Dear colleagues,

We buy jointly for the region's museums, libraries and town halls, and are preparing a tender for a roaming photo booth robot. A steward drives it to the guests by radio. It has a 32 inch touch screen, a printer, two cameras, and a head that turns and nods towards people. We expect to call off 300 a year.

It works indoors on hard floors, through ordinary doors and lifts, and on 1:12 ramps, where it must also park. It should stand within 600 x 600 mm of floor, be no taller than 1.85 m, weigh at most 65 kg and drive at 0.4 m/s or more. With the power off, one steward must be able to wheel it away and lift its end over a door sill, by a grip good for a 250 N lift.

Children and wheelchair users will use it, so nothing on the screen that needs touching may be above 1.35 m. It must not fall at a tilt of 10 degrees in any direction, nor when a guest pushes it with 70 N at 1.5 m. It needs a stop button, and must stop by itself if the radio is lost. The head should turn 40 degrees each way and nod 12.

One charge must last five hours at an average draw of 120 W. Our depots charge 24 V lithium equipment.

The printer comes under another contract: 205 wide, 230 deep and 200 mm high, 5.8 kg, 230 V, 300 W, for 102 x 152 mm prints, with its paper loaded from above through a lid 156 mm deep. Stewards must reload it without tools. The cameras are ours and have 1/4-20 tripod threads.

Local technicians will repair the robots with hand tools. Bids above EUR 7,000 each, delivered, will be excluded.

Kind regards,
Joint Purchasing Office

---

Two limits pull against each other: 600 x 600 mm of floor, and a 70 N push at 1.5 m. I size drive and structure for the full 65 kg, or 640 N.

A 32 inch picture measures 393 x 698 mm. Laid across, it is wider than the permitted floor, so it stands upright, from 499 to 1,197 mm above the floor. Head and flash go above it. Battery, inverter and drives go low, on a 4 mm steel base plate.

**Five wheels that must not lose the ramp**

A driven pair in the middle, with casters before and behind, turns neatly. But with unsprung casters 170 mm either side, the foot of a 1:12 ramp leaves the middle pair 170/2 x 0.083 = 7 mm in the air. Springs would cure that, at a cost in price and sway. I put the driven pair at the back, 356 mm apart, and three casters round the nose, so the driven wheels are always an end support.

Up the ramp the robot needs 53 N for the slope, about 19 N for rolling and 33 N to accelerate at 0.5 m/s2. That is 105 N, or 3.9 N m at each 150 mm wheel. A 24 V, 60 W gearmotor at 50:1 gives 7 N m and 60 rpm, which is 0.47 m/s. Its shaft takes 450 N across; half the robot on one wheel is 320 N. Holding 65 kg on the ramp takes 2.0 N m a wheel, and the spring-applied brakes give 0.08 x 50 = 4 N m. Since they close without current, each has a latching hand lever, reached through an opening low in the back.

I aim at 52 kg. Adding up pieces and bought units gives nearer 57 kg, with the centre of mass about 500 mm up and 7 mm behind the neck, so tipping is worked with 560 N. The weakest direction is over a front corner: the line through the nose and side casters' contacts passes 152 mm from the centre of mass, so it falls at 560 x 0.152 = 85 N m. Sideways a wheel lifts earlier, and there a nylon roller 3 mm off the floor catches it. Two more rollers stand behind the driven axle, 7 mm up to clear a ramp's foot.

**A mast, not a load-bearing skin**

Load-bearing shells would need thick mouldings. Instead two uprights of 30 x 30 x 1.5 steel tube carry screen, decks and head, with arms for a printer shelf and an electronics tray. A 70 N push at 1.5 m bends them at the foot with 95 N m, about 32 MPa in each.

The grip belongs to this frame too. To lift the driven wheels, the robot pivots on the nose caster: 560 x 165/368 = 251 N at the handle. Pulled backwards, with that caster swung ahead, it is nearer 280 N. The handle stands on two posts that pass the shell without touching it and are screwed to the tray's arms. At 250 N the arms see about 24 MPa.

**A printer that loads from above**

The tray leaves 135 mm above the printer, too little to raise a lid 156 mm deep. So the printer rides on a drawer with two ball slides. Its 205 mm of travel brings the whole lid out through a doorway of 222 x 230 mm, behind a door with a wing knob. The leads are clamped to drawer and shelf and hang in a loop between, through a rubber-edged slot. Prints leave forwards through a throat of 117 x 14 mm into a niche under the screen.

**Skin and screen at the tender's price**

The body is four large curved shells. At 300 a year, injection tools of that size would weigh heavily on a EUR 7,000 robot, so the shells are vacuum formed in ABS, about 3 mm thick when drawn. Forming asks for draft and scatters in size. Each shell is therefore screwed to the frame through 12 mm holes under 20 mm washers, which lets it float 4 mm any way, and the seams are lapped from behind.

Frame sheet is laser cut and folded, which needs no tools of its own. The print chute is moulded, with 2.4 mm walls and 1.5 degrees of draft. The head has ribs, bosses and a slot inside a closed egg, so it is printed in PA12 powder.

The display sits in a folded aluminium housing that hangs in keyholes on the mast, on four posts at 200 x 200 mm. An opal acrylic rim carries the light strip. The cameras stand on tilting cradles at its upper corners, with 1/4-20 thumb screws.

**A neck with leads through it**

A servo straight under the head would block the way for its leads. I put it to one side, with a 30-tooth pinion on a 60-tooth gear and a hollow shaft in two 6805 bearings. That gives 2.7 N m for a vertical axis with little to turn. A pin in a notch stops the head 5 degrees past its 45. A second servo tilts it directly: even if the head's 1.4 kg hung 100 mm off the axis, that is 1.4 N m against 1.5 rated. The chin is part of a ball about both axes and rides 1 mm over its collar. A shutter inside closes the slot to fingers.

**Supply and stopping**

A 24 V, 30 Ah pack holds 720 Wh; five hours at 120 W take 600. A 600 W inverter feeds the printer. The stop button opens both the contactor and the drivers' enable inputs, and so does the controller on loss of radio. Power for drives and inverter runs down the left of the mast; signals and the charging lead run down the right.

**Assembly and service**

The chassis is built first, then battery and boxes, mast, neck, printer and tray. Torso and front skirt follow, then screen, rear skirt, collar and head. A screwed cover on the back opens on fuses, computer and plugs. The rear skirt carries no leads and comes off for the battery.

**Check**

- Floor 600 x 600 mm: met, 540 deep and about 535 wide over the camera at the left corner.
- Height 1.85 m: met, 1.68 m, and 1.70 with the head tipped back.
- Doors and lifts: width met, at most 600 mm through the usual 800; the casters' way over a lift's gap is to be tested.
- Touch below 1.35 m: met, 1.20 m.
- 65 kg: met at about 57 by addition, to which the larger base that the push calls for will add; to be weighed with it, as the nose caster is rated for 60 kg and carries everything when the robot tips forward.
- 0.4 m/s: met, 0.47.
- 1:12 ramp: torque met, and brakes as long as both driven wheels bear on the floor. Grip is to be tested, above all in reverse uphill, where weight shifts to the casters.
- 10 degree tilt: met by calculation. With the casters turned inward a wheel lifts at about 14, and it falls at about 17.
- 70 N at 1.5 m: missed. It falls at 57 N over a front corner, and at 61 to 68 N forward, sideways and backward. Casters that swivel inside this skirt cannot stand further out, so the steward stays with it. But no steward surely catches 57 kg before it reaches a child, so skirt and base plate must grow within the 600 x 600 mm and carry wheels, casters and rollers out, until the lever, even at the 52 kg I aim at, is at least 70 x 1.5/510 = 0.206 m in every direction with the rollers' gaps taken up. The larger base is then to be tested with the push, and makes the lift at the handle heavier.
- 250 N grip: the arms meet it, at 24 MPa of S235's 235. The handle's M8 joints need about 4.6 kN of clamp each through a nylon foot. Under the screw heads that is 4,600/69 = 67 MPa, and nylon creeps, so the feet need steel sleeves, which aren't in the model yet; then to be tested.
- Wheeling by hand: to be tested.
- Crossing sills: missed. The lift takes 251 to 280 N, more than the 250 asked of the grip; to be tested at 280, and on the larger base at its heavier lift with the grip pushed in. The grip must draw out backwards for moving, far enough to bring the lift under 250 N on the larger base too; its arms and M8 joints then bend more and have to be worked out again.
- Head 40 and 12 degrees: met, 45 and 15.
- Five hours at 120 W on 24 V: the capacity is there; the real draw is to be tested. The charge socket takes 29.4 V and up to 5 A; the buyer must say whether the depots' chargers suit.
- Stop button and radio loss: provided; to be tested.
- Reloading without tools: met if the printer's lid lies within 16 mm of its back and is hinged at its outer edge. Hinged at the inner edge, it opens only about 80 degrees before it meets the handle. Both are to be asked of the buyer.
- The given printer's size and the tripod threads: met.
- Repair with hand tools: met for bolted units. The mast is welded and the chute is cemented to the front skirt; these are unscrewed and changed whole.
- EUR 7,000: not costed; this must be done before the bid, with delivery and the larger base. Formed shells, folded sheet, bought drives and unsprung wheels serve it.

Two weak spots remain. With nothing sprung, a wheel can hang on an uneven floor. If a side roller props up a driven one on a ramp, the other brake has 4 N m against 53 x 0.075 = 4.0, so stronger brakes are needed. The head has no brake, and may sag when the stop cuts its servos; its tilt axis needs a balance spring, still to be sized.

The model that follows still has the smaller base and the fixed grip. Both hold up its release: the base because people can be hurt, the grip because its load depends on that base.

design.py (build123d, millimetres) builds the pieces and their assembly, and ends with product, the parts list, where each made piece names the folder of its shop programs. Its other words: bodies: what moves as one, the first standing still; joins: how the copies of a body hold; joints: a tree, each at 0 in the pose drawn; after: joints that move first; holds_by: the pair that keeps a setting, or hand, or load; stops: copies that meet at the end of a range; couples: gears, screws, belts and cables; rolls: how it runs on the floor; cables: drawn only; order: each copy with the way it comes from, and how far; show: about six seconds of the product at work; along: threaded on before the wire is fixed; yearly: how many are made in a year; spec: the ratings, loads, sizes and flows of such a product; drives: what moves each axis; tools: tool points with their payload. Part 1 of 4:

FILE: design.py
"""Roaming photo booth robot: two driven wheels, a 32 inch touch screen, a printer, two cameras, and a head that pans and tilts."""
import functools
import math
from bisect import bisect

from build123d import *


# ---------------------------------------------------------------- Body shells
WALL, DRAFT, SEAM_GAP = 3, 3, 0.6
MOULD_WALL, MOULD_DRAFT, RIM_LAND, GLUE_GAP = 2.4, 1.5, 1.2, 0.15
SKIRT_Z, WAIST_Z, TORSO_Z = 28, 690, 1208  # the seams lie at the sides and behind the screen
# z, half width, front, back, fullness of front and back
COLUMN = [(0, 220, 130, 256, 2.6, 6), (28, 231, 135, 268, 2.6, 6), (80, 244, 140, 280, 2.6, 5.6), (135, 249, 142, 285, 2.6, 5),
          (180, 249, 142, 285, 2.6, 4.5), (265, 243, 142, 270, 2.7, 3.6), (380, 230, 141, 186, 2.9, 2.7), (520, 218, 140, 170, 3.1, 2.8),
          (660, 214, 140, 166, 3.2, 3), (745, 214, 140, 163, 3.2, 3), (880, 204, 140, 158, 3.2, 3), (1060, 206, 140, 152, 3.2, 3),
          (1130, 206, 140, 146, 3.2, 3), (1162, 194, 137, 134, 3.1, 2.9), (1183, 160, 130, 112, 2.8, 2.6), (1194, 108, 121, 84, 2.4, 2.3),
          (1202, 70, 114, 66, 2.1, 2), (1212, 58, 109, 57, 2, 2), (1235, 52, 104, 52, 2, 2)]
# z, half width, front, fullness of the bulging nose
NOSE = [(0, 214, 220, 2.1), (28, 225, 229, 2.1), (75, 237, 237, 2.2), (135, 244, 255, 2.3), (180, 241, 252, 2.3), (225, 228, 237, 2.3),
        (270, 200, 208, 2.2), (310, 160, 168, 2.1), (335, 122, 134, 2), (380, 40, 60, 2)]
CREASE, CREASE_RISE = 10, 0.1  # blend between nose and column, and what is left of it under the lowest two washers
LEDGE_Z, LEDGE, LEDGE_ANGLE, LEDGE_ABOVE, LEDGE_BELOW = 54, 19, 48, 12, 26  # crescent ledge under the nose
SKIRT_FRONT_ROWS = (6, 15, 24, 32, 39, *range(45, 90, 5), *range(90, 360, 10), 360, 375, 395, *range(420, 721, 30), 735)
SKIRT_REAR_ROWS = tuple(range(6, 736, 27))
LAP_Z, JOGGLE_Z, LAP_SCREW_Z = 662, 708, 676  # the torso steps in and laps behind the skirt
LAP_RELIEF = 3  # further in at its crowns, where a forming keeps most of its sheet; the flanks spring
LAP_ROWS = (630, LAP_Z, WAIST_Z)
TORSO_ROWS = (JOGGLE_Z, 726, *range(745, 1091, 23), 1112, 1130, 1143, 1155, 1165, 1174, 1180, 1185, 1188, 1191, 1194, 1197, 1200, 1204, 1211, 1221, 1232)
TAB_Y, TAB_W, TAB_ROOT, TAB_END, TAB_GAP = 18, 20, 30, 10, 0.28  # frame tabs either side of the seam
SHELL_HOLE, SHELL_WASHER, SEAM_HOLE = 12, (4.3, 20, 1.5), 5  # each shell floats 4 any way under its washers, for the scatter of forming and welding
SKIRT_SCREW_Z, TORSO_SCREW_Z, DECK_GAP = (158, LAP_SCREW_Z), (722, 1105), 2  # the decks' edges back the shells
STRIP_W, STRIP_T, STRIP_SCREW_Y = 44, 5, 13  # lap strips behind the side seams
STRIPS = {"hem": (32, 128, (60,)), "skirt": (174, 656, (280, 420, 555)), "torso": (746, 1090, (850, 980))}  # bottom, top and screws
PAD_ROOT, PAD_DRAFT, PAD_CORNER, PAD_EDGE = 85, 24, 30, 8  # flat pads on the back
HATCH_Y, HATCH_Z, HATCH, HATCH_DROP = 198, 496, (300, 350), 36  # the pad runs down into the bulge of the skirt
PANEL_Y, PANEL_Z, PANEL = 170, 929, (270, 330)
NICHE_W, NICHE_Z, NICHE_H, NICHE_CUT, NICHE_BACK, NICHE_LAP = 176, 406, 128, 24, -106, 10
SLOT, SLOT_Z, THROAT_L = (117, 14), 440, 38  # for 102 x 152 prints
SONAR_Z, SONAR_PITCH, SONAR_HOLE, SONAR_SCREWS, SONAR_SCREW_Z, SONAR_Y = 170, 27, 18, 63, 167, -238
DOOR, DOOR_T, DOORWAY, DOOR_CORNER = (242, 250), 3, (222, 230), 10
HINGE_X, HINGE_Y, HINGE_PITCH, HINGE_HOLES, HINGE_LEAVES = 125, 9, 140, 24, (11, -25)
LOCK_X, LOCK_D, LOCK_FLATS, LOCK_L, LOCK_PLAY = -88, 19, 16, 14, 0.5
SPINDLE_D, SPINDLE_FLATS, SPINDLE_L, CAM_SEAT, CAM_T = 8, 6, 15, 19.5, 2  # two nuts set the cam to a wall of 2 to 6.5
HANDLE, HANDLE_FLOOR, HANDLE_POST, HANDLE_HOLE, TUBE_END_L = (26, 22, 50), 12, (18, 58), 26, 12  # width of a leg, thickness and height of the handle
RELEASE_WAY, RELEASE_WAY_Z = (96, 64), 90  # opening for the brakes' levers
COVER, COVER_Z, COVER_SCREWS, COVERWAY, COVERWAY_CORNER = 246, 900, 224, 222, 25  # over fuses, computer and plugs
VENT, VENT_PITCH, VENT_COUNT, DOOR_VENT_Y, COVER_VENT_Y = (43, 4), (48, 8), (2, 6), 70, -60
CONTROLS_Z, CONTROLS = 1056, ((0, 22.3), (-62, 22.3), (62, 16.2))  # x and hole of stop button, main switch and charge socket

# ---------------------------------------------------------------- Chassis
# It stands on five rigid wheels, each as far out as the hem lets it run: the driven pair in the back corners, and three casters round the nose.
# Four anti-tip rollers, at the sides and the back, run just clear of the floor
AXLE_Y, AXLE_Z, TRACK, TYRE_W, RIM_D = 160, 75, 356, 36, 126
BASE_Z, BASE_T, BASE_REACH, WHEEL_NOTCH_Y, BASE_GROMMET_Y = 135, 4, (72, 30), 100, -95  # its edge follows the skirt for so many degrees, front and back
MOTOR_X, MOTOR_SIDE, MOTOR_FLANGE, MOTOR_L, MOTOR_PCD, MOTOR_BOSS, MOTOR_OFFSET = 148, 80, 52, 140, 94, 34, 13  # 80 mm parallel-shaft gearhead GFS4G
RELEASE_L, RELEASE_T, RELEASE_HUB, RELEASE_SPIGOT, RELEASE_GRIP, RELEASE_SWING = 120, 3, 44, (12, 8), (24, 14, 28), 15  # hand lever of each brake
SHAFT_D, SHAFT_STEP_D, SHAFT_STEP, SHAFT_L, KEY, KEY_L, KEY_SUNK, KEYWAY = 15, 20, 7, 35, 5, 20, 3, 9.8  # key DIN 6885 5 x 5
BRACKET_T, BRACKET_W, BRACKET_REACH, BRACKET_X, BRACKET_PITCH = 4, 90, 48, (112, 131), 56
HUB_D, HUB_L, HUB_FLANGE_D, HUB_FLANGE, HUB_PCD, RIM_WEB = 30, 29, 62, (13, 21), 48, 8
SIDE_CASTER, NOSE_CASTER_Y, CASTER_H, CASTER_D, CASTER_TRAIL, CASTER_HOLES = (103, -133), -176, 85, 63, 18, 45
BRIDGE_Y, BRIDGE_T, BRIDGE_W, BRIDGE_HALF, BRIDGE_END, BRIDGE_SCREWS = -116, 4, 64, 164, 192, (362, 40)
BRIDGE_TONGUE = [(140, 0), (140, -52, 12), (36, -94, 12)]
BEAM_X, BEAM_Y, BEAM_T, BEAM_REACH, BEAM_DEPTH, BEAM_SCREW_X, BEAM_SCREWS = 202, (-78, 86), 4, 36, (44, 26), 180, (-64, 4, 72)  # the side members
ROLLER_D, ROLLER_W, SIDE_ROLLER, REAR_ROLLER = 32, 16, (-65, 3), (236, 7)  # y, and gap to the floor: the side pair just rolls over the crest of a 1:12 ramp, the rear pair clears its foot
PIVOT_D, PIVOT_EDGE, PIVOT_PLAY, HEM_STOP = 12, 11, 0.5, 21  # the motor brackets' tails reach past their rollers and back the hem
SLEEVE_SPIGOT, SLEEVE_HEAD, SLEEVE_BORE = (8, 3.5), (18, 2), 6.2
BATTERY, BATTERY_Y, STRAP_T, STRAP_W, STRAP_FOOT, STRAP_X = (190, 112, 115), 204, 1.5, 40, 9, 112
BATTERY_PAD, BATTERY_PAD_PITCH, BATTERY_LIFT = (16, 100, 6), 170, 4  # the strap draws the pack down on two foam pads, to this height over the plate
INVERTER, INVERTER_Y, INVERTER_HOLES = (230, 150, 65), 31, (140, 162)
BASE_WINDOWS = [(BATTERY_Y, (150, 70)), (INVERTER_Y, (150, 100)), (-192, (210, 64))]  # y and size; air for battery and inverter
DRIVER, DRIVER_AT, DRIVER_HOLES = (58, 68, 28), (52, -105), (0, 78)
FUSE, FUSE_AT, FUSE_HOLES, EARTH_AT = (22, 44, 20), (137, 230), (0, 56), (140, -15)
EAR_T = 2  # fixing ears of the bought boxes

# ---------------------------------------------------------------- Mast and decks
TUBE, TUBE_WALL, TUBE_R, MAST_X, MAST_Y, ARM_L, ARM_NUT_Y = 30, 1.5, 3, 125, -85, 180, (-30, 80)
FOOT, FOOT_T, FOOT_HOLES, VENT_D = 72, 4, 52, 10
SHELF_Z, TRAY_Z, SHOULDER_Z, DECK_T, PLATE_T = 381, 738, 1127, 3, 3
VESA, VESA_Z, CARRIER, CARRIER_WINDOW = 200, 900, (266, 252), 160  # VESA 200 x 200, M6
KEYHOLE_D, KEYHOLE_RISE = 11.5, 11
PRINTER, PRINTER_Y, PRINTER_FEET, PRINTER_FOOT, PRINTER_LID = (205, 230, 200), 50, (170, 170), (16, 4), (180, 156)
SLIDE, SLIDE_X, SLIDE_Y, SLIDE_TRAVEL, SLIDE_WALL, RUNNER_W = (45, 275, 12.7), 50, -85, 205, 1.5, 30  # y of its front end
RAIL_SCREWS, RUNNER_SCREWS, SLIDE_LUG = (35, 135, 240), (60, 165, 260), 5  # from the front end
DRAWER, DRAWER_T, DRAWER_PULL, DRAWER_WINDOW, DRAWER_WINDOW_Y = (196, 261), 2, 24, (48, 40), 164  # the window passes the printer's plugs
SHELF_FRONT, SHELF_WING, SHELF_BACK, SHELF_TAIL, SHELF_SLOT, SHELF_SLOT_Y = -98, (-4, 70), 114, 76, (40, 240), 54
WINDOW_R, EDGING = 10, (2, 1.5)  # corners of the cable windows; wall and lips of their rubber edging
CLAMP, CLAMP_FLOOR, CLAMP_Y, SHELF_CLAMP_AT = (30, 12, 8), 5, (-26, 128), (90, 20)  # two lead clamps under the drawer, one under the shelf
# x, lead, nose and body of the printer's angled plugs: IEC 60320 C13 and USB B
MAINS_PLUG, USB_PLUG, PRINTER_SOCKET_Z, LEAD_PITCH = (18, 6, (23, 16, 16), (30, 44, 24)), (-18, 4, (8, 7, 9), (14, 28, 20)), 85, 18
TRAY_FRONT, TRAY_REACH, GROMMET_AT, GROMMET_HOLE = -66, 67, (163, -30), 36
SHOULDER_OUTLINE, SHOULDER_WINDOW, SHOULDER_WINDOW_AT = [(146, -106), (188, -36), (188, 36), (146, 80)], (58, 116), (73, -13)
COMPUTER, COMPUTER_AT, COMPUTER_HOLES = (112, 110, 40), (56, 22), 75  # VESA 75, M4
# its sockets face the front (0) or the right (90), with room for a straight plug and the lead's bend: side, place along it, size
PORTS = {"supply": (0, -42, (5.5, 5.5)), "video": (0, -20, (14, 4.5)), "touch": (0, 2, (12, 4.5)), "camera": (0, 20, (12, 4.5)), "module": (0, 38, (12, 4.5)),
         "printer": (90, -10, (12, 4.5)), "controller": (90, 38, (12, 4.5))}
PORT_Z, PORT_DEPTH, PLUG_L, DC_PLUG_D = 22, 9, 36, 11
CONTROLLER, CONTROLLER_AT, CONTROLLER_HOLES, BOARD_T, STANDOFF_H = (110, 90), (-60, 88), (102, 82), 1.6, 10
CONVERTER, CONVERTER_AT, CONVERTER_HOLES = (56, 74, 32), (-43, -18), (66, 0)
CONTACTOR, CONTACTOR_AT, CONTACTOR_HOLES = (40, 40, 48), (-103, 9), (0, 52)
PLUGS = {"supply": (-37, 36), "contactor": (-19, 37), "stop": (-3, 37), "servo supply": (14, 37), "pan": (26, 37), "tilt": (39, 37), "usb": (48, 12), "sync": (48, -8),
         "left driver": (-36, -38), "right driver": (-16, -38), "sonar": (1.5, -38), "receiver": (15, -38), "rim": (-47, -24), "head": (34, -38)}
SERVO_SUPPLY, SERVO_SUPPLY_AT, SERVO_SUPPLY_HOLES = (44, 32, 18), (74, 120), (54, 0)
FUSE_BLOCK, FUSE_BLOCK_AT, FUSE_BLOCK_HOLES = (40, 96, 30), (-153, 52), (0, 108)
RECEIVER, RECEIVER_AT = (26, 38, 12), (165, 40)
CORE, TWIN = {0.5: 2, 4: 4.5, 10: 7}, {0.5: 5, 1: 6, 1.5: 7, 4: 9}  # diameters of single and two-core power leads, by mm2

# ---------------------------------------------------------------- Screen and cameras
SCREEN_Y, SCREEN_Z, IMAGE = -205, 848, (393, 698)
RIM, RIM_R, RIM_T, RIM_LIT, RIM_W, RIM_THREAD, BEZEL_T = (466, 786), 25, 10, 11, 19, 7, 2
RIM_INNER_R, GROOVE_INSET, GROOVE, GROOVE_R, LED_STRIP, LED_LEAD_Y = 12, 12, (4, 7), 15, (2, 5), 82  # the strip stands in a groove in the back and shines outward
HOUSING, HOUSING_DEPTH, HOUSING_T, LIP, LIP_SCREW = (432, 752), 32, 2, 14, 8
LIP_SCREWS_X, LIP_SCREWS_Y, DISPLAY, DISPLAY_HOLES = (-125, 0, 125), (-300, 0, 300), (415, 722, 25), (260, 420)
POST_D, POST_HOLE, POST_THREAD, POST_CROSS_HOLE, VESA_THREAD = 20, 28, 16, 5, 11
SOCKET_WINDOW, SOCKET_Y, SOCKET_DEPTH, SOCKETS = (100, 44), -4, 8, ((-28, (9, 9)), (0, (16, 7)), (28, (12, 11)))  # x and size of the display's power, HDMI and USB sockets
SPEAKER, SPEAKER_AT = (40, 100, 13), (175, 200)
CORNER_X, TILT_Y, TILT_Z, CORNER_TILT = 165, -182, 1237, 20
CRADLE_W, CRADLE_L, CRADLE_TOP, CRADLE_T, KNUCKLE = 36, 40, 7, 4, 12
TRIPOD_Y, THUMB_WHEEL, TRIPOD_L, CRADLE_PAD = 24, (32, 4), 10, 1
CORNER_T, CORNER_EAR, CORNER_REACH, CORNER_SCREWS, FRICTION_T = 2, 7.5, 19, (9, 12), 1
CAMERA_X, CAMERA_H, CAMERA_DEPTH, LENS_D, LENS_Z, LENS_L = (-88, 51), 82, (-31, 15), 70, 38, 36
CAMERA_FLAP = [(-80, 0), (-80, 60), (-104, 55), (-118, 38), (-97, 5)]
LENS_RINGS, FINE_SEAM = (19, 23), 0.8  # radii of the rings on the lens's face; width and depth of fine seams
MODULE, MODULE_Z, MODULE_Y, MODULE_WINDOW, MODULE_LAMP, MODULE_SEAM_Z = (56, 58, 48), 24, -41, 43, (15, -13), 14

# ---------------------------------------------------------------- Neck and head; heights are above the crossing of the pan and tilt axes
GIMBAL_Z, PAN_RANGE, TILT_RANGE = 1330, 45, 15
BEARING = (25, 28.8, 29.2, 37, 7)  # 6805: bore, inner ring, outer ring's bore, outside, width
PAN_H, PAN_D, PAN_BORE, PAN_PILOT, PAN_FLANGE_D, PAN_FLANGE_T, PAN_PCD, COLLAR_PCD = 60, 52, 34, 44, 68, 7, 58, 45
NECK_D, NECK_BORE, NECK_FLAT, NECK_TOP, SPIGOT_L = 28, 18, 11.5, -28, 18
GEAR_MODULE, GEAR_TEETH, PINION_TEETH, GEAR_W, BACKLASH, GEAR_HUB_D, STOP_R, STOP_D, STOP_WALL, STOP_L = 1, 60, 30, 8, 0.08, 56, 24.5, 4, 0.8, 16
SERVO, SERVO_OFFSET, SERVO_HOLES, SERVO_EAR, HORN_FACE, HORN_PCD, HORN_PILOT = (40, 20), 10, (48, 10), 2.5, 14.5, 14, 6  # standard 40 x 20 servo
NECK_HUB_D, NECK_HUB_H, NECK_FLANGE_D, NECK_FLANGE_T, NECK_PCD = 38, 22, 54, 6, 44
YOKE_T, YOKE_X, YOKE_W, YOKE_BACK, YOKE_TOP = 3, (-39, 53), 44, 42, 16
FORK_T, FORK_BACK, FORK_Z, FORK_EYE, FORK_SCREWS = 3, 55, (16, 58), 16, (70, 22)
IDLER, PRESS_FIT = (6, 10.2, 10.4, 19, 6), 0.01  # F626; the seats of outer rings are M7
TILT_SHOULDER = 10  # passes the bearing and a spacer, and centres in the yoke
COLLAR_D, COLLAR_TOP, COLLAR_FOOT_D, COLLAR_FLARE, COLLAR_DOME_R, COLLAR_DOME = 84, -67, 128, 26, 66, (-55, -140)
COLLAR_POST_D = 10.2
CHIN_R, CHIN_ANGLE, CHIN_GAP, HEAD_WALL, CROWN_Z, CROWN_R = 76, 48, 1, 3, 215, 22
CHIN_WALL, SHUTTER_T, SHUTTER_GAP, SHUTTER_ANGLE = 2, 2, 0.7, 48  # the shutter closes the chin's slot from inside
HEAD = [(90, -24), (110, 0), (124, 26), (133, 55), (136, 84), (134, 110), (127, 134), (115, 156), (100, 175), (77, 195), (51, 208)]  # radius, height
VISOR, VISOR_T, VISOR_LAND, VISOR_SCREW, VISOR_SCREW_Z = [(96, 2, 26), (114, 60, 120), (114, 145, 34)], 2, 6, 50, 76  # x, height, corner radius; screws in degrees
EAR_X, EAR_Z, EAR, EAR_SPIGOT, EAR_WALL = 127, 83, [(49, 0), (33, 17), (17, 27), (0, 31)], 92, 2
FACE, FACE_Y, FACE_Z, FACE_HOLES = (168, 60), -72, 88, (158, 46)
FACE_PLUGS = {"in": (0, -18), "left ear": (-64, -18), "right ear": (64, -18), "lamp": (0, 20)}  # on its back
EAR_WAY, EAR_WAY_Y, CROWN_WAY = 12, -24, 16  # they pass JST XH-2 and XH-4 plugs, 9.3 and 13.6 across corners; the neck passes PH-5 and XH-3, 12.6 and 11.3
LAMP_AIM, LAMP_Z, LAMP_D, LAMP_BODY, LAMP_FOOT_D, LAMP_PCD, LAMP_WALL = 12, 45, 70, (-32, 62), 41, 28, 3
GLOBE_D, GLOBE_H, GLOBE_REACH, GLOBE_WALL, GLOBE_SOCKET = 114, 126, 124, 1.5, 10
STROBE_D, STROBE_L, STROBE_HOLES, STROBE_TUBE = 48, 88, 30, (30, 62)  # the flash unit; its tube reaches into the globe

# ---------------------------------------------------------------- Fasteners by thread size
CLEAR = {3: 3.4, 4: 4.5, 5: 5.5, 6: 6.6, 8: 9}
PITCH = {3: 0.5, 4: 0.7, 5: 0.8, 6: 1, 8: 1.25}
CAP_HEAD = {3: 5.5, 4: 7, 5: 8.5, 6: 10, 8: 13}
BUTTON_HEAD = {3: (5.7, 1.65), 4: (7.6, 2.2), 5: (9.5, 2.75), 6: (10.5, 3.3)}
NUT = {5: (8, 4.7, 6.2), 6: (10, 5.2, 7)}  # across flats, height, height with a nylon ring
THIN_NUT = {8: (13, 4)}  # across flats, height
WASHER = {5: (5.3, 10, 1), 6: (6.4, 12, 1.6)}  # bore, outside, thickness
RIVET_NUT = {4: (6, 10), 5: (7, 12)}  # hole, length
CLINCH = {3: (4.2, 6.3, 1.5), 4: (5.4, 7.9, 2), 6: (8.7, 11, 4)}  # hole, body, height
INSERT, SHORT_INSERT = {3: 4, 4: 6}, 4  # length
TRIPOD = 6.35  # 1/4-20 UNC

# ---------------------------------------------------------------- Sizes that follow from those above
DECK_Z = BASE_Z + BASE_T
MAST_Z = DECK_Z + FOOT_T
JOURNAL_L = ROLLER_W + 2 * PIVOT_PLAY
DRAWER_Z = SHELF_Z + DECK_T + SLIDE[2]
PRINTER_Z = DRAWER_Z + DRAWER_T + PRINTER_FOOT[1]
SCREEN_BACK = SCREEN_Y + BEZEL_T + RIM_T + HOUSING_DEPTH
CARRIER_Y = MAST_Y - TUBE / 2
POST_L = CARRIER_Y - PLATE_T - SCREEN_BACK
CORNER_DROP = TILT_Z - SCREEN_Z - HOUSING[1] / 2
CORNER_HALF = CRADLE_W / 2 + FRICTION_T + CORNER_T
HEEL = (CORNER_DROP - CORNER_T - KNUCKLE / 2 * math.sin(math.radians(CORNER_TILT))) / math.cos(math.radians(CORNER_TILT))
GEAR_CENTRES = GEAR_MODULE * (GEAR_TEETH + PINION_TEETH) / 2
GEAR_H = HORN_FACE - PLATE_T + GEAR_W
NECK_L = GIMBAL_Z + NECK_TOP - SHOULDER_Z + GEAR_H
GEAR_HUB_H = GEAR_H - 3
NECK_SCREW_Z = (GEAR_HUB_H + GEAR_W) / 2, NECK_L - SPIGOT_L + 8
COLLAR_Z = TORSO_Z + SEAM_GAP - GIMBAL_Z
YOKE_Z = NECK_TOP - SPIGOT_L + NECK_HUB_H
GLOBE_NECK = GLOBE_REACH - LAMP_BODY[1] + GLOBE_SOCKET
FORK_HALF = -YOKE_X[0] + SERVO_EAR + HORN_FACE + FORK_T
IDLER_X = FORK_HALF + 1.5 - IDLER[4]

UP, DOWN, LEFT, RIGHT, FRONT, BACK = (0, 0, 1), (0, 0, -1), (-1, 0, 0), (1, 0, 0), (0, -1, 0), (0, 1, 0)
STANDING, HANGING = (Align.CENTER, Align.CENTER, Align.MIN), (Align.CENTER, Align.CENTER, Align.MAX)
FLIP = Rot(180, 0, 0)


# ================================================================ Patterns and features
def facing(at, way):
    """A place whose z points that way; its y points up if the way is level."""
    way = Vector(way).normalized()
    return Location(Plane(Vector(at), (1, 0, 0) if abs(way.Z) > 0.999 else Vector(UP).cross(way), way))


def grid(w, h, x=0, y=0, z=0):
    """The corners of a rectangle, or the ends of a line if one size is 0."""
    return [Pos(x + i * w / 2, y + j * h / 2, z) for i in ((-1, 1) if w else (0,)) for j in ((-1, 1) if h else (0,))]


def circle_of(d, count, start=0, z=0):
    return [Rot(0, 0, start + 360 * k / count) * Pos(d / 2, 0, z) for k in range(count)]


def on(bases, places):
    return [base * place for base in bases for place in places]


def lifted(places, z):
    return [place * Pos(0, 0, z) for place in places]


def under(places, z):
    """The same holes from the far side of a sheet z thick."""
    return [place * Pos(0, 0, -z) * FLIP for place in places]


def holes(places, d, depth, above=0.0):
    with Locations(*lifted(places, above)):
        Cylinder(d / 2, depth + above, align=HANGING, mode=Mode.SUBTRACT)


def tapped(places, d, depth):
    """Blind threads, drilled three pitches deeper."""
    holes(places, d, depth)
    holes(places, d - PITCH[d], depth + 3 * PITCH[d])


def outline(corners):
    """A face from corners (x, y) or (x, y, radius)."""
    with BuildSketch() as face:
        turn = sum(a[0] * b[1] - a[1] * b[0] for a, b in zip(corners, [*corners[1:], corners[0]]))
        Polygon(*[c[:2] for c in (corners if turn > 0 else corners[::-1])], align=None)
        for corner in corners:
            if corner[2:] and corner[2]:
                fillet(face.vertices().sort_by_distance((*corner[:2], 0))[0], corner[2])
    return face.sketch


def both_sides(corners):
    return [*corners, *[(-c[0], *c[1:]) for c in reversed(corners)]]


def folded(points, t):
    """The section of a sheet t thick that lies left of the line, folded square with an inside radius of t."""
    ways = [(Vector(b) - Vector(a)).normalized() for a, b in zip(points, points[1:])]
    near, far = [], []
    for point, before, after in zip(points, [ways[0], *ways], [*ways, ways[-1]]):
        turn = round(before.cross(after).Z)
        other = Vector(point) + Vector(UP).cross(before + after if turn else before) * t
        near.append((*point, {1: 2 * t, 0: 0, -1: t}[turn]))
        far.append((other.X, other.Y, {1: t, 0: 0, -1: 2 * t}[turn]))
    return outline(near + far[::-1])


def turned(profile):
    """Revolves corners (radius, z) about z."""
    with BuildSketch(Plane.XZ) as section:
        add(outline(profile))
    revolve(section.sketch, Axis.Z)


def gear_outline(teeth):
    """Involute teeth of 20 degrees, the first on +x."""
    pitch = GEAR_MODULE * teeth / 2
    base, tip, root = pitch * math.cos(math.radians(20)), pitch + GEAR_MODULE, pitch - 1.25 * GEAR_MODULE
    involute = lambda r: math.tan(a := math.acos(min(base / r, 1))) - a
    half = lambda r: (math.pi * GEAR_MODULE / 2 - BACKLASH) / (2 * pitch) + involute(pitch) - involute(r)
    radii = [root + (tip - root) * k / 4 for k in range(5)]
    polar = lambda r, a: (r * math.cos(a), r * math.sin(a))
    with BuildSketch() as wheel:
        with BuildLine():
            for k in range(teeth):
                a, step = 2 * math.pi * k / teeth, 2 * math.pi / teeth
                Spline(*[polar(r, a - half(r)) for r in radii])
                ThreePointArc(polar(tip, a - half(tip)), polar(tip, a), polar(tip, a + half(tip)))
                Spline(*[polar(r, a + half(r)) for r in radii[::-1]])
                ThreePointArc(polar(root, a + half(root)), polar(root, a + step / 2), polar(root, a + step - half(root)))
        make_face()
    return wheel.sketch


# ================================================================ The skin of the body; side is -1 for the front and 1 for the back
def along(rows, z):
    """The sizes at height z, on curves that pass through the rows and never overshoot them."""
    k = min(max(bisect([row[0] for row in rows], z) - 1, 0), len(rows) - 2)
    rate = lambda i, c: (rows[i + 1][c] - rows[i][c]) / (rows[i + 1][0] - rows[i][0])

    def slope(i, c):
        p, q = rate(max(i - 1, 0), c), rate(min(i, len(rows) - 2), c)
        return 2 * p * q / (p + q) if p * q > 0 else 0

    h = rows[k + 1][0] - rows[k][0]
    t = min(max((z - rows[k][0]) / h, 0), 1)
    return [(1 - t) ** 2 * ((1 + 2 * t) * rows[k][c] + t * h * slope(k, c)) + t * t * ((3 - 2 * t) * rows[k + 1][c] + (t - 1) * h * slope(k + 1, c))
            for c in range(1, len(rows[0]))]


def skin(side, angle, z):
    """The outside at height z, angle degrees from the middle toward +x."""
    across, out = math.sin(math.radians(angle)), math.cos(math.radians(angle))
    oval = lambda half, deep, full: (abs(across / half) ** full + (max(out, 0) / deep) ** full) ** (-1 / full)
    half, front, back, front_full, back_full = along(COLUMN, z)
    r = oval(half, back, back_full) if side > 0 else oval(half, front, front_full)
    if side < 0:
        nose = oval(*along(NOSE, z))
        r = max(r, nose) + max(CREASE - abs(r - nose), 0) ** 2 / (4 * CREASE)
        r += LEDGE * max(1 - (angle / LEDGE_ANGLE) ** 2, 0) ** 1.3 * math.exp(-((z - LEDGE_Z) / (LEDGE_ABOVE if z > LEDGE_Z else LEDGE_BELOW)) ** 2)
    return Vector(r * across * (1 - r * out * math.tan(math.radians(DRAFT)) / half), side * r * out, z)


def outward(side, angle, z):
    return (skin(side, angle + 0.2, z) - skin(side, angle - 0.2, z)).cross(skin(side, angle, z + 0.3) - skin(side, angle, z - 0.3)).normalized() * -side


def section_at(side, z, inset, level, relief=0):
    """Half the body's outline, with its crown further in by relief; it runs a little past the seam."""
    past = 90 + math.degrees(math.atan(14 / along(COLUMN, z)[0]))
    normals = {a: outward(side, a, z) for a in (past * k / 26 for k in range(-26, 27))}
    points = [skin(side, a, z) - normal * (inset + relief * (1 - normal.X ** 4)) for a, normal in normals.items()]
    if level:
        points = [Vector(p.X, p.Y, z) for p in points]
    return Wire([Edge.make_spline(points, parameters=list(range(len(points)))), Edge.make_line(points[-1], points[0])])


@functools.cache
def body(side, rows, inset=0.0, relief=0):
    """Half the body, lofted through its sections at these heights."""
    return Solid.make_loft([section_at(side, z, inset, z in (rows[0], rows[-1]), relief) for z in rows])


@functools.cache
def torso(side, inset):
    """Half the torso, with the joggle and the lap at its foot."""
    step = inset + WALL + TAB_GAP
    joggle = Solid.make_loft([section_at(side, WAIST_Z, step, True, LAP_RELIEF), section_at(side, JOGGLE_Z, inset, True)])
    return body(side, TORSO_ROWS, inset).fuse(joggle, body(side, LAP_ROWS, step, LAP_RELIEF))


def seam_angle(y, z):
    return math.degrees(math.acos(y / along(COLUMN, z)[0]))


def seam_screws(side, heights):
    """Where the screws beside the seam bear on a shell."""
    places = []
    for z in heights:
        for hand in (-1, 1):
            angle = hand * seam_angle(TAB_Y, z)
            normal = outward(side, angle, z)
            places.append(facing(skin(side, angle, z), (normal.X, normal.Y, 0)))
    return places


def tab_faces(z):
    """The outer faces of the frame's four tabs at a screw's height."""
    return lifted(seam_screws(-1, [z]) + seam_screws(1, [z]), -WALL - TAB_GAP)


def shell_tabs(deck_z, t, z):
    """Folds the four tabs of a deck, with holes for clinch nuts at height z."""
    rise = z - deck_z
    line = [(-TAB_ROOT, 0), (0, 0), (0, rise + TAB_END)] if rise > 0 else [(0, rise - TAB_END), (0, t), (-TAB_ROOT, t)]
    for face in on([Pos(0, 0, -deck_z)], tab_faces(z)):
        with BuildSketch(Plane(face * Pos(0, -rise, 0) * Rot(0, -90, 0))) as section:
            add(folded(line, t))
        extrude(section.sketch, TAB_W / 2, both=True)
        holes([face], CLINCH[4][0], t)


def deck_outline(side, z, reach, y):
    """Arcs that run just inside a shell for reach degrees either way, closed square at y."""
    angles = [reach * k / 8 for k in range(-8, 9)]
    points = [tuple(skin(side, a, z) - outward(side, a, z) * (WALL + DECK_GAP))[:2] for a in angles]
    with BuildSketch() as face:
        with BuildLine():
            for k in range(0, len(points) - 1, 2):
                ThreePointArc(*points[k:k + 3])
            Polyline(points[-1], (points[-1][0], y), (points[0][0], y), points[0])
        make_face()
    return face.sketch


def strip_x(y, z):
    """The glued face of a lap strip, y from the seam; it suits the front shell and the rear one alike."""
    angle = seam_angle(y, z)
    return min(skin(side, angle, z).X - WALL / outward(side, min(angle, 89), z).X for side in (-1, 1)) - GLUE_GAP


def strip_form(bottom, top, inset, half, deep):
    """A shallow ridge along the right seam, deep in x."""
    steps, sections = round((top - bottom) / 23), []
    for z in (bottom + (top - bottom) * k / steps for k in range(steps + 1)):
        ridge, edge = strip_x(0, z), strip_x(STRIP_W / 2, z)
        face = [(ridge + (edge - ridge) * abs(y) / (STRIP_W / 2) - inset, y, z) for y in (-half, 0, half)]
        sections.append(Wire.make_polygon(face + [(x - deep, y, z) for x, y, _ in face[::-1]]))
    return Solid.make_loft(sections)


def strip_screws(name, hand=1, flank=1):
    """Where the rear shell's screws into a lap strip bear; flank -1 mirrors them across the seam."""
    places = []
    for z in STRIPS[name][2]:
        angle = hand * seam_angle(STRIP_SCREW_Y, z)
        at, way = skin(1, angle, z), outward(1, angle, z)
        places.append(facing((at.X, flank * at.Y, z), (way.X, flank * way.Y, way.Z)))
    return places


def pad(y, z, size, inset):
    """A drafted flat pad on the back."""
    grow = (y - PAD_ROOT) * math.tan(math.radians(PAD_DRAFT)) - inset / math.cos(math.radians(PAD_DRAFT))
    with BuildPart() as block:
        with BuildSketch(Plane(facing((0, PAD_ROOT, z), BACK))):
            RectangleRounded(size[0] + 2 * grow, size[1] + 2 * grow, PAD_CORNER + grow)
        extrude(amount=y - PAD_ROOT - inset, taper=PAD_DRAFT)
        fillet(block.faces().sort_by(Axis.Y)[-1].edges(), PAD_EDGE - inset)
    return block.part


def skirt_front_form(inset):
    return body(-1, SKIRT_FRONT_ROWS, inset)


def skirt_rear_form(inset):
    return body(1, SKIRT_REAR_ROWS, inset).fuse(pad(HATCH_Y, HATCH_Z - HATCH_DROP, HATCH, inset))


def torso_front_form(inset):
    return torso(-1, inset)


def torso_rear_form(inset):
    return torso(1, inset).fuse(pad(PANEL_Y, PANEL_Z, PANEL, inset))


def half_shell(form, side, bottom, top):
    """The formed sheet, trimmed at the seams."""
    add(form(0))
    with Locations((0, side * (150 + SEAM_GAP / 2), bottom)):
        Box(600, 300, top - bottom, align=STANDING, mode=Mode.INTERSECT)
    add(form(WALL), mode=Mode.SUBTRACT)


def niche_outline(grow=0.0):
    w, h, cut = NICHE_W / 2 + grow, NICHE_H / 2 + grow, NICHE_CUT + 0.6 * grow
    return outline(both_sides([(w - cut, -h, 8 + grow), (w, cut - h, 8 + grow), (w, h, 8 + grow)]))


# ================================================================ Places that pieces and their fasteners share
SONAR_EYES = [facing((x, -NOSE[3][2], SONAR_Z), FRONT) for x in (-SONAR_PITCH / 2, SONAR_PITCH / 2)]
SONAR_ANGLE = math.degrees(math.asin(SONAR_SCREWS / 2 / NOSE[3][2]))
SONAR_FIXINGS = [facing(skin(-1, a, SONAR_SCREW_Z), outward(-1, a, SONAR_SCREW_Z)) for a in (-SONAR_ANGLE, SONAR_ANGLE)]
LAP_FIXINGS = {side: lifted(seam_screws(side, [LAP_SCREW_Z]), -WALL - TAB_GAP) for side in (-1, 1)}
STRIP_SCREWS = {name: strip_screws(name, -1) + strip_screws(name, 1) for name in STRIPS}
HATCH_FACE = facing((0, HATCH_Y, HATCH_Z), BACK)
DOOR_FACE = HATCH_FACE * Pos(0, 0, DOOR_T)
HINGES = [Pos(-HINGE_X, y, HINGE_Y) for y in (-HINGE_PITCH / 2, HINGE_PITCH / 2)]
HINGE_FIXINGS = [grid(0, HINGE_HOLES, -x, 0, z - HINGE_Y) for x, z in zip(HINGE_LEAVES, (0, DOOR_T))]
COVER_FACE = facing((0, PANEL_Y, COVER_Z), BACK)
COVER_FIXINGS = grid(COVER_SCREWS, COVER_SCREWS)
CONTROL_PLACES = [facing((x, PANEL_Y, CONTROLS_Z), BACK) for x, _ in CONTROLS]
HANDLE_ROOT = facing((0, MAST_Y + TUBE / 2 + ARM_L, TRAY_Z - TUBE / 2), BACK)  # the ends of the tray's arms
HANDLE_FIXINGS = grid(2 * MAST_X, 0)

AXLES = [facing((hand * MOTOR_X, AXLE_Y, AXLE_Z), (hand, 0, 0)) for hand in (-1, 1)]
MOTORS = [AXLES[0] * Rot(0, 0, 180), AXLES[1]]  # each case lies ahead of its shaft
MOTOR_FIXINGS = on([Pos(-MOTOR_OFFSET, 0)], circle_of(MOTOR_PCD, 4, 45))
BRIDGE = Pos(0, BRIDGE_Y, CASTER_H)
CASTERS = [*grid(2 * SIDE_CASTER[0], 0, y=SIDE_CASTER[1], z=CASTER_H), Pos(0, NOSE_CASTER_Y, CASTER_H)]
BRACKET_FIXINGS = [place for hand in (-1, 1) for x in BRACKET_X for place in grid(0, BRACKET_PITCH, hand * x, AXLE_Y - MOTOR_OFFSET, BASE_T)]
BRIDGE_FIXINGS = grid(*BRIDGE_SCREWS, y=BRIDGE_Y, z=BASE_T)
BEAM_FIXINGS = [Pos(hand * BEAM_SCREW_X, y, BASE_T) for hand in (-1, 1) for y in BEAM_SCREWS]
CHASSIS_FIXINGS = BRACKET_FIXINGS + BRIDGE_FIXINGS + BEAM_FIXINGS
PIVOTS = [facing((hand * x, y, gap + ROLLER_D / 2), (hand, 0, 0)) for x, (y, gap) in ((MOTOR_X + BRACKET_T, REAR_ROLLER), (BEAM_X, SIDE_ROLLER)) for hand in (-1, 1)]
FEET = grid(2 * MAST_X, 0, y=MAST_Y, z=BASE_T)
FOOT_FIXINGS = on(FEET, grid(FOOT_HOLES, FOOT_HOLES))
STRAP_FIXINGS = grid(2 * STRAP_X, 0, y=BATTERY_Y, z=BASE_T)
DRIVERS = grid(2 * DRIVER_AT[0], 0, y=DRIVER_AT[1], z=BASE_T)
FUSES, EARTH = grid(2 * FUSE_AT[0], 0, y=FUSE_AT[1], z=BASE_T), Pos(*EARTH_AT, BASE_T)
BOX_FIXINGS = grid(*INVERTER_HOLES, y=INVERTER_Y, z=BASE_T) + on(DRIVERS, grid(*DRIVER_HOLES)) + on(FUSES, grid(*FUSE_HOLES)) + [EARTH]

DECK_FIXINGS = [Pos(x, y, DECK_T) for y in ARM_NUT_Y for x in (-MAST_X, MAST_X)]
COMPUTER_FIXINGS = grid(COMPUTER_HOLES, COMPUTER_HOLES, *COMPUTER_AT, DECK_T)
STANDOFFS = grid(*CONTROLLER_HOLES, *CONTROLLER_AT, DECK_T)
CONVERTER_FIXINGS = [place for pitch, at in ((CONVERTER_HOLES, CONVERTER_AT), (SERVO_SUPPLY_HOLES, SERVO_SUPPLY_AT), (FUSE_BLOCK_HOLES, FUSE_BLOCK_AT), (CONTACTOR_HOLES, CONTACTOR_AT))
                     for place in grid(*pitch, *at, DECK_T)]
SLIDES = grid(2 * SLIDE_X, 0, y=SLIDE_Y)
RAIL_FIXINGS, RUNNER_FIXINGS = ([Pos(0, y, z) for y in row] for row, z in ((RAIL_SCREWS, SLIDE_WALL), (RUNNER_SCREWS, SLIDE[2])))
PRINTER_FIXINGS = grid(PRINTER_FEET[0], 0, y=PRINTER_FEET[1] / 2, z=-PRINTER_FOOT[1])
GROMMETS = grid(2 * GROMMET_AT[0], 0, y=GROMMET_AT[1], z=DECK_T)
DRAWER_CLAMPS, SHELF_CLAMP = [Pos(0, y, DRAWER_T) for y in CLAMP_Y], Pos(*SHELF_CLAMP_AT, DECK_T)
PRINTER_SOCKETS = [facing((plug[0], PRINTER[1] / 2, PRINTER_SOCKET_Z), BACK) for plug in (MAINS_PLUG, USB_PLUG)]
PORT_PLACES = {name: Rot(0, 0, side) * facing((x, -COMPUTER[not side] / 2, PORT_Z), FRONT) for name, (side, x, _) in PORTS.items()}

LIP_FIXINGS = ([Pos(x, hand * (HOUSING[1] / 2 + LIP_SCREW)) for hand in (-1, 1) for x in LIP_SCREWS_X]
               + [Pos(hand * (HOUSING[0] / 2 + LIP_SCREW), y) for hand in (-1, 1) for y in LIP_SCREWS_Y])
SCREEN = facing((0, SCREEN_BACK, SCREEN_Z), FRONT)
POSTS = grid(VESA, VESA, y=VESA_Z - SCREEN_Z)
SOCKET_PLACE, SPEAKERS = Pos(0, VESA_Z - SCREEN_Z), grid(2 * SPEAKER_AT[0], 0, y=SPEAKER_AT[1], z=HOUSING_T)
CORNERS = [Pos(x, TILT_Y, TILT_Z) for x in (-CORNER_X, CORNER_X)]
CORNER_FIXINGS = grid(2 * CORNER_SCREWS[0], 0, y=CORNER_SCREWS[1], z=-CORNER_DROP)

SERVO_FIXINGS = grid(*SERVO_HOLES, SERVO_OFFSET)
HORN_FIXINGS = circle_of(HORN_PCD, 4)
PAN_SERVO = Pos(0, GEAR_CENTRES, PLATE_T) * FLIP
PAN_FIXINGS = [Rot(0, 0, angle) * Pos(0, PAN_PCD / 2) for angle in (-105, 0, 105)]  # clear of the stop notch
COLLAR_FIXINGS = circle_of(COLLAR_PCD, 3, 90)
NECK_FIXINGS = circle_of(NECK_PCD, 4, 45)
TILT_SERVO = facing((YOKE_X[0] - SERVO_EAR, 0, 0), LEFT) * Rot(0, 0, 180)
FORK_FIXINGS = on([facing((0, FORK_BACK, sum(FORK_Z) / 2), FRONT)], grid(*FORK_SCREWS))
FACE_PLACE = facing((0, FACE_Y, FACE_Z), FRONT)
EARS = [facing((hand * EAR_X, 0, EAR_Z), (hand, 0, 0)) for hand in (-1, 1)]
VISOR_FIXINGS = [Rot(0, 0, a) * facing((0, -HEAD[4][0], VISOR_SCREW_Z), FRONT) for a in (-VISOR_SCREW, VISOR_SCREW)]
LAMP_FIXINGS = circle_of(LAMP_PCD, 3, -90)
LAMP_AXIS = Pos(0, 0, LAMP_Z) * Rot(90 - LAMP_AIM, 0, 0)


# ================================================================ Shells and what is fixed to them
def make_skirt_front():
    with BuildPart() as shell:
        half_shell(skirt_front_form, -1, SKIRT_Z, WAIST_Z - SEAM_GAP / 2)
        with BuildSketch(Plane.XZ):
            with Locations((0, NICHE_Z)):
                add(niche_outline())
        extrude(amount=200, mode=Mode.SUBTRACT)
        holes(SONAR_EYES, SONAR_HOLE, 15, 5)
        holes(SONAR_FIXINGS, CLEAR[3], 6, 2)
        holes(seam_screws(-1, SKIRT_SCREW_Z), SHELL_HOLE, 6, 2)
    return shell.part


def make_skirt_rear():
    with BuildPart() as shell:
        half_shell(skirt_rear_form, 1, SKIRT_Z, WAIST_Z - SEAM_GAP / 2)
        with BuildSketch(Plane(HATCH_FACE)):
            RectangleRounded(*DOORWAY, DOOR_CORNER)
        extrude(amount=2 * WALL, both=True, mode=Mode.SUBTRACT)
        with BuildSketch(Plane(facing((0, AXLE_Y, RELEASE_WAY_Z), BACK))):
            RectangleRounded(*RELEASE_WAY, 2 * DOOR_CORNER)
        extrude(amount=200, mode=Mode.SUBTRACT)
        holes(on(on([HATCH_FACE], HINGES), HINGE_FIXINGS[0]), CLEAR[4], 6, 2)
        holes(seam_screws(1, SKIRT_SCREW_Z), SHELL_HOLE, 6, 2)
        holes(STRIP_SCREWS["hem"] + STRIP_SCREWS["skirt"], SEAM_HOLE, 6, 2)
    return shell.part


def screen_ports():
    """Seen from the front: a window for the plugs, and a slot for each post to drop in."""
    with BuildSketch() as ports:
        with Locations(*grid(VESA, VESA, y=KEYHOLE_RISE / 2)):
            SlotCenterToCenter(KEYHOLE_RISE, POST_HOLE, rotation=90)
        with Locations((0, KEYHOLE_RISE / 2)):
            RectangleRounded(SOCKET_WINDOW[0], SOCKET_WINDOW[1] + KEYHOLE_RISE, 10)
    return ports.sketch


def make_torso_front():
    with BuildPart() as shell:
        half_shell(torso_front_form, -1, LAP_Z, TORSO_Z)
        with BuildSketch(Plane.XZ):
            with Locations((0, VESA_Z)):
                add(screen_ports())
        extrude(amount=200, mode=Mode.SUBTRACT)
        holes(seam_screws(-1, TORSO_SCREW_Z), SHELL_HOLE, 6, 2)
        holes(LAP_FIXINGS[-1], RIVET_NUT[4][0], 6, 2)
    return shell.part


def make_torso_rear():
    with BuildPart() as shell:
        half_shell(torso_rear_form, 1, LAP_Z, TORSO_Z)
        with BuildSketch(Plane(COVER_FACE)):
            RectangleRounded(COVERWAY, COVERWAY, COVERWAY_CORNER)
        extrude(amount=2 * WALL, both=True, mode=Mode.SUBTRACT)
        for place, (_, d) in zip(CONTROL_PLACES, CONTROLS):
            holes([place], d, 6, 2)
        holes(on([HANDLE_ROOT], HANDLE_FIXINGS), HANDLE_HOLE, 0, HANDLE_POST[1])
        holes(seam_screws(1, TORSO_SCREW_Z), SHELL_HOLE, 6, 2)
        holes(STRIP_SCREWS["torso"], SEAM_HOLE, 6, 2)
        holes(LAP_FIXINGS[1] + on([COVER_FACE], COVER_FIXINGS), RIVET_NUT[4][0], 6, 2)
    return shell.part


def make_lap_strip(name):
    """Cemented into a front shell, and the rear one is screwed to it. Holes in both flanks let it serve either side."""
    with BuildPart() as strip:
        add(strip_form(*STRIPS[name][:2], 0, STRIP_W / 2, STRIP_T))
        holes(strip_screws(name, flank=1) + strip_screws(name, flank=-1), 5, WALL + 2 * STRIP_T)
    return strip.part


def niche_form(grow):
    """The drafted hollow of the niche; it passes the skirt at the size of its opening."""
    floor, deep = Plane(facing((0, NICHE_BACK + grow, NICHE_Z), FRONT)), COLUMN[6][2] + NICHE_BACK
    slope = math.tan(math.radians(MOULD_DRAFT))
    with BuildPart() as form:
        loft([floor.offset(y) * niche_outline(grow + (y - grow - deep) * slope) for y in (0, 2 * deep)])
        fillet(form.faces().sort_by(Axis.Y)[-1].edges(), MOULD_WALL + grow)
    return form.part

def throat_form(grow, length):
    """The drafted way from the niche's floor back to the printer."""
    with BuildPart() as form:
        with BuildSketch(Plane(facing((0, NICHE_BACK, SLOT_Z), BACK))):
            RectangleRounded(SLOT[0] + 2 * grow, SLOT[1] + 2 * grow, 4 + grow)
        extrude(amount=length, taper=MOULD_DRAFT)
    return form.part


def make_print_chute():
    """The niche under the screen that the prints come out of; its flange is glued behind the skirt."""
    floor = Plane(facing((0, NICHE_BACK, NICHE_Z), FRONT))
    with BuildPart() as chute:
        with BuildSketch(floor.offset(22)):
            add(outline(both_sides([(NICHE_W / 2 + NICHE_LAP, h * (NICHE_H / 2 + NICHE_LAP), 12) for h in (-1, 1)])))
        extrude(amount=40)
        add(skirt_front_form(WALL + MOULD_WALL), mode=Mode.SUBTRACT)
        add(niche_form(MOULD_WALL))
        add(skirt_front_form(WALL + GLUE_GAP), mode=Mode.INTERSECT)
        add(niche_form(0), mode=Mode.SUBTRACT)
        add(throat_form(MOULD_WALL, THROAT_L))
        fillet(chute.faces().filter_by(Plane.XZ).sort_by(Axis.Y)[-2].inner_wires()[0].edges(), MOULD_WALL / 2)
        add(throat_form(0, THROAT_L), mode=Mode.SUBTRACT)
    return chute.part


def make_sensor_holder():
    back = facing((0, SONAR_Y, SONAR_Z), FRONT)
    with BuildPart() as holder:
        with BuildSketch(Plane(back)):
            RectangleRounded(SONAR_SCREWS + 14, 26, 6)
        extrude(amount=25)
        add(skirt_front_form(WALL + 0.05), mode=Mode.INTERSECT)
        holes(SONAR_EYES, 16.4, 20)
        holes(SONAR_FIXINGS, 4, WALL + INSERT[3] + 2)
    return holder.part


def double_d(d, flats):
    """The section of the cam lock's barrel and of its spindle."""
    with BuildSketch() as barrel:
        Circle(d / 2)
        Rectangle(flats, 2 * d, mode=Mode.INTERSECT)
    return barrel.sketch


def vent_slots():
    with BuildSketch() as slots:
        with GridLocations(*VENT_PITCH, *VENT_COUNT):
            SlotOverall(*VENT)
    return slots.sketch


def make_door():
    with BuildPart() as door:
        with BuildSketch():
            RectangleRounded(*DOOR, DOOR_CORNER)
            with Locations((0, DOOR_VENT_Y)):
                add(vent_slots(), mode=Mode.SUBTRACT)
            with Locations((-LOCK_X, 0)):
                add(double_d(LOCK_D + 0.2, LOCK_FLATS + 0.2), mode=Mode.SUBTRACT)
        extrude(amount=DOOR_T)
        holes(on(HINGES, HINGE_FIXINGS[1]), CLEAR[4], DOOR_T)
    return door.part


def make_service_cover():
    with BuildPart() as cover:
        with BuildSketch():
            RectangleRounded(COVER, COVER, DOOR_CORNER)
            with Locations((0, COVER_VENT_Y)):
                add(vent_slots(), mode=Mode.SUBTRACT)
        extrude(amount=DOOR_T)
        holes(lifted(COVER_FIXINGS, DOOR_T), SEAM_HOLE, DOOR_T)
    return cover.part


def make_handle_post():
    """Carries the handle on the mast, through a hole in the torso that it doesn't touch."""
    with BuildPart() as post:
        Cylinder(HANDLE_POST[0] / 2, HANDLE_POST[1], align=STANDING)
        chamfer(post.edges().filter_by(GeomType.CIRCLE), 0.5)
        Hole(CLEAR[8] / 2)
    return post.part


# ================================================================ Chassis
def make_base_plate():
    with BuildPart() as plate:
        with BuildSketch() as blank:
            add(deck_outline(-1, DECK_Z, BASE_REACH[0], WHEEL_NOTCH_Y))
            add(deck_outline(1, DECK_Z, BASE_REACH[1], 0))
            fillet(blank.vertices().filter_by_position(Axis.Y, WHEEL_NOTCH_Y - 1, WHEEL_NOTCH_Y + 1), 2)
            for y, size in BASE_WINDOWS:
                with Locations((0, y)):
                    RectangleRounded(*size, 12, mode=Mode.SUBTRACT)
            with Locations((0, BASE_GROMMET_Y)):
                Circle(GROMMET_HOLE / 2, mode=Mode.SUBTRACT)
        extrude(amount=BASE_T)
        shell_tabs(BASE_Z, BASE_T, SKIRT_SCREW_Z[0])
        holes(CHASSIS_FIXINGS, CLEAR[6], BASE_T)
        holes(FOOT_FIXINGS + STRAP_FIXINGS, CLINCH[6][0], BASE_T)
        holes(BOX_FIXINGS, 4, BASE_T)
    return plate.part


BRACKET_PIVOT = (REAR_ROLLER[0] - AXLE_Y, REAR_ROLLER[1] + ROLLER_D / 2 - AXLE_Z)


def make_motor_bracket(hand):
    """About the wheel's axle; hand is 1 for the right one, and -1 for its mirror image."""
    top, (back, up), edge = BASE_Z - AXLE_Z, BRACKET_PIVOT, BRACKET_W / 2 - MOTOR_OFFSET
    with BuildPart() as bracket:
        with BuildSketch(Plane.YZ.offset(-MOTOR_OFFSET)):
            add(folded([(top, -BRACKET_REACH), (top, BRACKET_T), (-BRACKET_W / 2, BRACKET_T)], BRACKET_T))
        extrude(amount=BRACKET_W / 2, both=True)
        with BuildSketch():  # tail for the anti-tip roller
            add(outline([(edge, -BRACKET_W / 2), (back + PIVOT_EDGE, up - PIVOT_EDGE - 3, 10), (back + HEM_STOP, up + 8, 8), (back + HEM_STOP, up + 24, 8), (edge, BRACKET_W / 4)]))
        extrude(amount=BRACKET_T)
        holes([Pos(0, 0, BRACKET_T)], MOTOR_BOSS + 1, BRACKET_T)
        holes(lifted(MOTOR_FIXINGS, BRACKET_T), CLINCH[6][0], BRACKET_T)
        holes([Pos(back, up, BRACKET_T)], SLEEVE_SPIGOT[0], BRACKET_T)
        holes(on([AXLES[1].inverse() * Pos(0, 0, BASE_Z - BASE_T)], BRACKET_FIXINGS[4:]), CLINCH[6][0], BRACKET_T)
        if hand < 0:
            mirror(about=Plane.YZ, mode=Mode.REPLACE)
    return bracket.part


def make_caster_bridge():
    """Holds the three casters as far out as they can swivel inside the skirt."""
    top = BASE_Z - CASTER_H - BRIDGE_T
    with BuildPart() as bridge:
        with BuildSketch(Plane.XZ):
            add(folded([(-BRIDGE_END, top), (-BRIDGE_HALF, top), (-BRIDGE_HALF, 0), (BRIDGE_HALF, 0), (BRIDGE_HALF, top), (BRIDGE_END, top)], BRIDGE_T))
        extrude(amount=BRIDGE_W / 2, both=True)
        with BuildSketch():
            add(outline(both_sides(BRIDGE_TONGUE)))
        extrude(amount=BRIDGE_T)
        holes(grid(*BRIDGE_SCREWS, z=top + BRIDGE_T), CLINCH[6][0], BRIDGE_T)
        holes(on(on([BRIDGE.inverse()], CASTERS), grid(CASTER_HOLES, CASTER_HOLES, z=BRIDGE_T)), CLINCH[6][0], BRIDGE_T)
    return bridge.part


def make_side_member(hand):
    """Stiffens the base plate between mast and axle, and its leg carries an anti-tip roller; hand is 1 for the right one, and -1 for its mirror image."""
    (front, back), (deep, shallow), (y, gap) = BEAM_Y, BEAM_DEPTH, SIDE_ROLLER
    toe = gap + ROLLER_D / 2 - PIVOT_EDGE
    with BuildPart() as member:
        with BuildSketch(Plane.XZ.offset(-back)):
            add(folded([(BEAM_X, BASE_Z - shallow), (BEAM_X, BASE_Z), (BEAM_X - BEAM_REACH, BASE_Z)], BEAM_T))
        extrude(amount=back - front)
        with BuildSketch(Plane.YZ.offset(BEAM_X)):
            add(outline([(front, BASE_Z - shallow), (front, toe, 10), (2 * y - front, toe, 10), (y + 50, BASE_Z - deep, 20), (back, BASE_Z - shallow)]))
        extrude(amount=-BEAM_T)
        holes(PIVOTS[3:], SLEEVE_SPIGOT[0], BEAM_T)
        holes(lifted(BEAM_FIXINGS[3:], BASE_Z - BASE_T), CLINCH[6][0], BEAM_T)
        if hand < 0:
            mirror(about=Plane.YZ, mode=Mode.REPLACE)
    return member.part


SPIGOT_R, JOURNAL_R = SLEEVE_SPIGOT[0] / 2 - 0.015, PIVOT_D / 2 - 0.04
SLEEVE_PROFILE = [(SPIGOT_R - 0.4, SLEEVE_SPIGOT[1]), (SPIGOT_R, SLEEVE_SPIGOT[1] - 0.4), (SPIGOT_R, 0), (JOURNAL_R, 0), (JOURNAL_R, -JOURNAL_L),
                  (SLEEVE_HEAD[0] / 2, -JOURNAL_L), (SLEEVE_HEAD[0] / 2, -JOURNAL_L - SLEEVE_HEAD[1])]


def make_pivot_sleeve():
    """Its spigot centres it in its bracket, a screw draws its shoulder tight, and an anti-tip roller turns on it."""
    with BuildPart() as sleeve:
        turned([(SLEEVE_BORE / 2, SLEEVE_SPIGOT[1]), *SLEEVE_PROFILE, (SLEEVE_BORE / 2, SLEEVE_PROFILE[-1][1])])
    return sleeve.part


HUB_PROFILE = [(HUB_D / 2 - 0.5, 0), (HUB_D / 2, 0.5), (HUB_D / 2, HUB_FLANGE[0]), (HUB_FLANGE_D / 2, HUB_FLANGE[0]), (HUB_FLANGE_D / 2, HUB_FLANGE[1]),
               (HUB_D / 2 - 0.02, HUB_FLANGE[1]), (HUB_D / 2 - 0.02, HUB_L - 0.8), (HUB_D / 2 - 0.82, HUB_L)]


def make_wheel_hub():
    with BuildPart() as hub:
        turned([(SHAFT_D / 2, HUB_L), (SHAFT_D / 2, 0.5), (SHAFT_D / 2 + 0.5, 0), *HUB_PROFILE])
        Box(KEYWAY, KEY, HUB_L, align=(Align.MIN, Align.CENTER, Align.MIN), mode=Mode.SUBTRACT)
        holes(circle_of(HUB_PCD, 4, 45, HUB_FLANGE[1]), 5, HUB_FLANGE[1] - HUB_FLANGE[0])
    return hub.part


def make_battery_strap():
    half, top, end = BATTERY[0] / 2 + 0.5 + STRAP_T, BATTERY_LIFT + BATTERY[2] + STRAP_T, STRAP_X + STRAP_FOOT
    with BuildPart() as strap:
        with BuildSketch(Plane.XZ):
            add(folded([(end, STRAP_T), (half, STRAP_T), (half, top), (-half, top), (-half, STRAP_T), (-end, STRAP_T)], STRAP_T))
        extrude(amount=STRAP_W / 2, both=True)
        holes(grid(2 * STRAP_X, 0, z=STRAP_T), CLEAR[6], STRAP_T)
    return strap.part


# ================================================================ Mast and decks
def square_tube(length):
    with BuildSketch() as section:
        RectangleRounded(TUBE, TUBE, TUBE_R)
        RectangleRounded(TUBE - 2 * TUBE_WALL, TUBE - 2 * TUBE_WALL, TUBE_R - TUBE_WALL, mode=Mode.SUBTRACT)
    extrude(section.sketch, length)


def make_mast_upright():
    with BuildPart() as tube:
        square_tube(SHOULDER_Z - MAST_Z)
    return tube.part


CROSSBAR_L = 2 * MAST_X - TUBE
CROSSBAR_VENT = facing((0, -TUBE / 2, CROSSBAR_L / 2), FRONT)
ARM_NUTS = [facing((0, TUBE / 2, y - MAST_Y - TUBE / 2), BACK) for y in ARM_NUT_Y]


def make_mast_crossbar():
    with BuildPart() as tube:
        square_tube(CROSSBAR_L)
        holes([CROSSBAR_VENT], 4, 2 * TUBE_WALL)
    return tube.part


def make_deck_arm():
    with BuildPart() as tube:
        square_tube(ARM_L)
        holes(ARM_NUTS, RIVET_NUT[5][0], 2 * TUBE_WALL)
    return tube.part


def make_mast_foot():
    with BuildPart() as foot:
        with BuildSketch():
            RectangleRounded(FOOT, FOOT, 6)
            Circle(VENT_D / 2, mode=Mode.SUBTRACT)
        extrude(amount=FOOT_T)
        holes(grid(FOOT_HOLES, FOOT_HOLES, z=FOOT_T), CLEAR[6], FOOT_T)
    return foot.part


def make_screen_carrier():
    """The screen hangs in its keyholes before the screws are tightened."""
    with BuildPart() as plate:
        with BuildSketch():
            RectangleRounded(*CARRIER, 8)
            RectangleRounded(CARRIER_WINDOW, CARRIER_WINDOW, 20, mode=Mode.SUBTRACT)
            with Locations(*grid(VESA, VESA, y=KEYHOLE_RISE / 2)):
                SlotCenterToCenter(KEYHOLE_RISE, CLEAR[6], rotation=90, mode=Mode.SUBTRACT)
            with Locations(*grid(VESA, VESA, y=KEYHOLE_RISE)):
                Circle(KEYHOLE_D / 2, mode=Mode.SUBTRACT)
        extrude(amount=PLATE_T)
    return plate.part
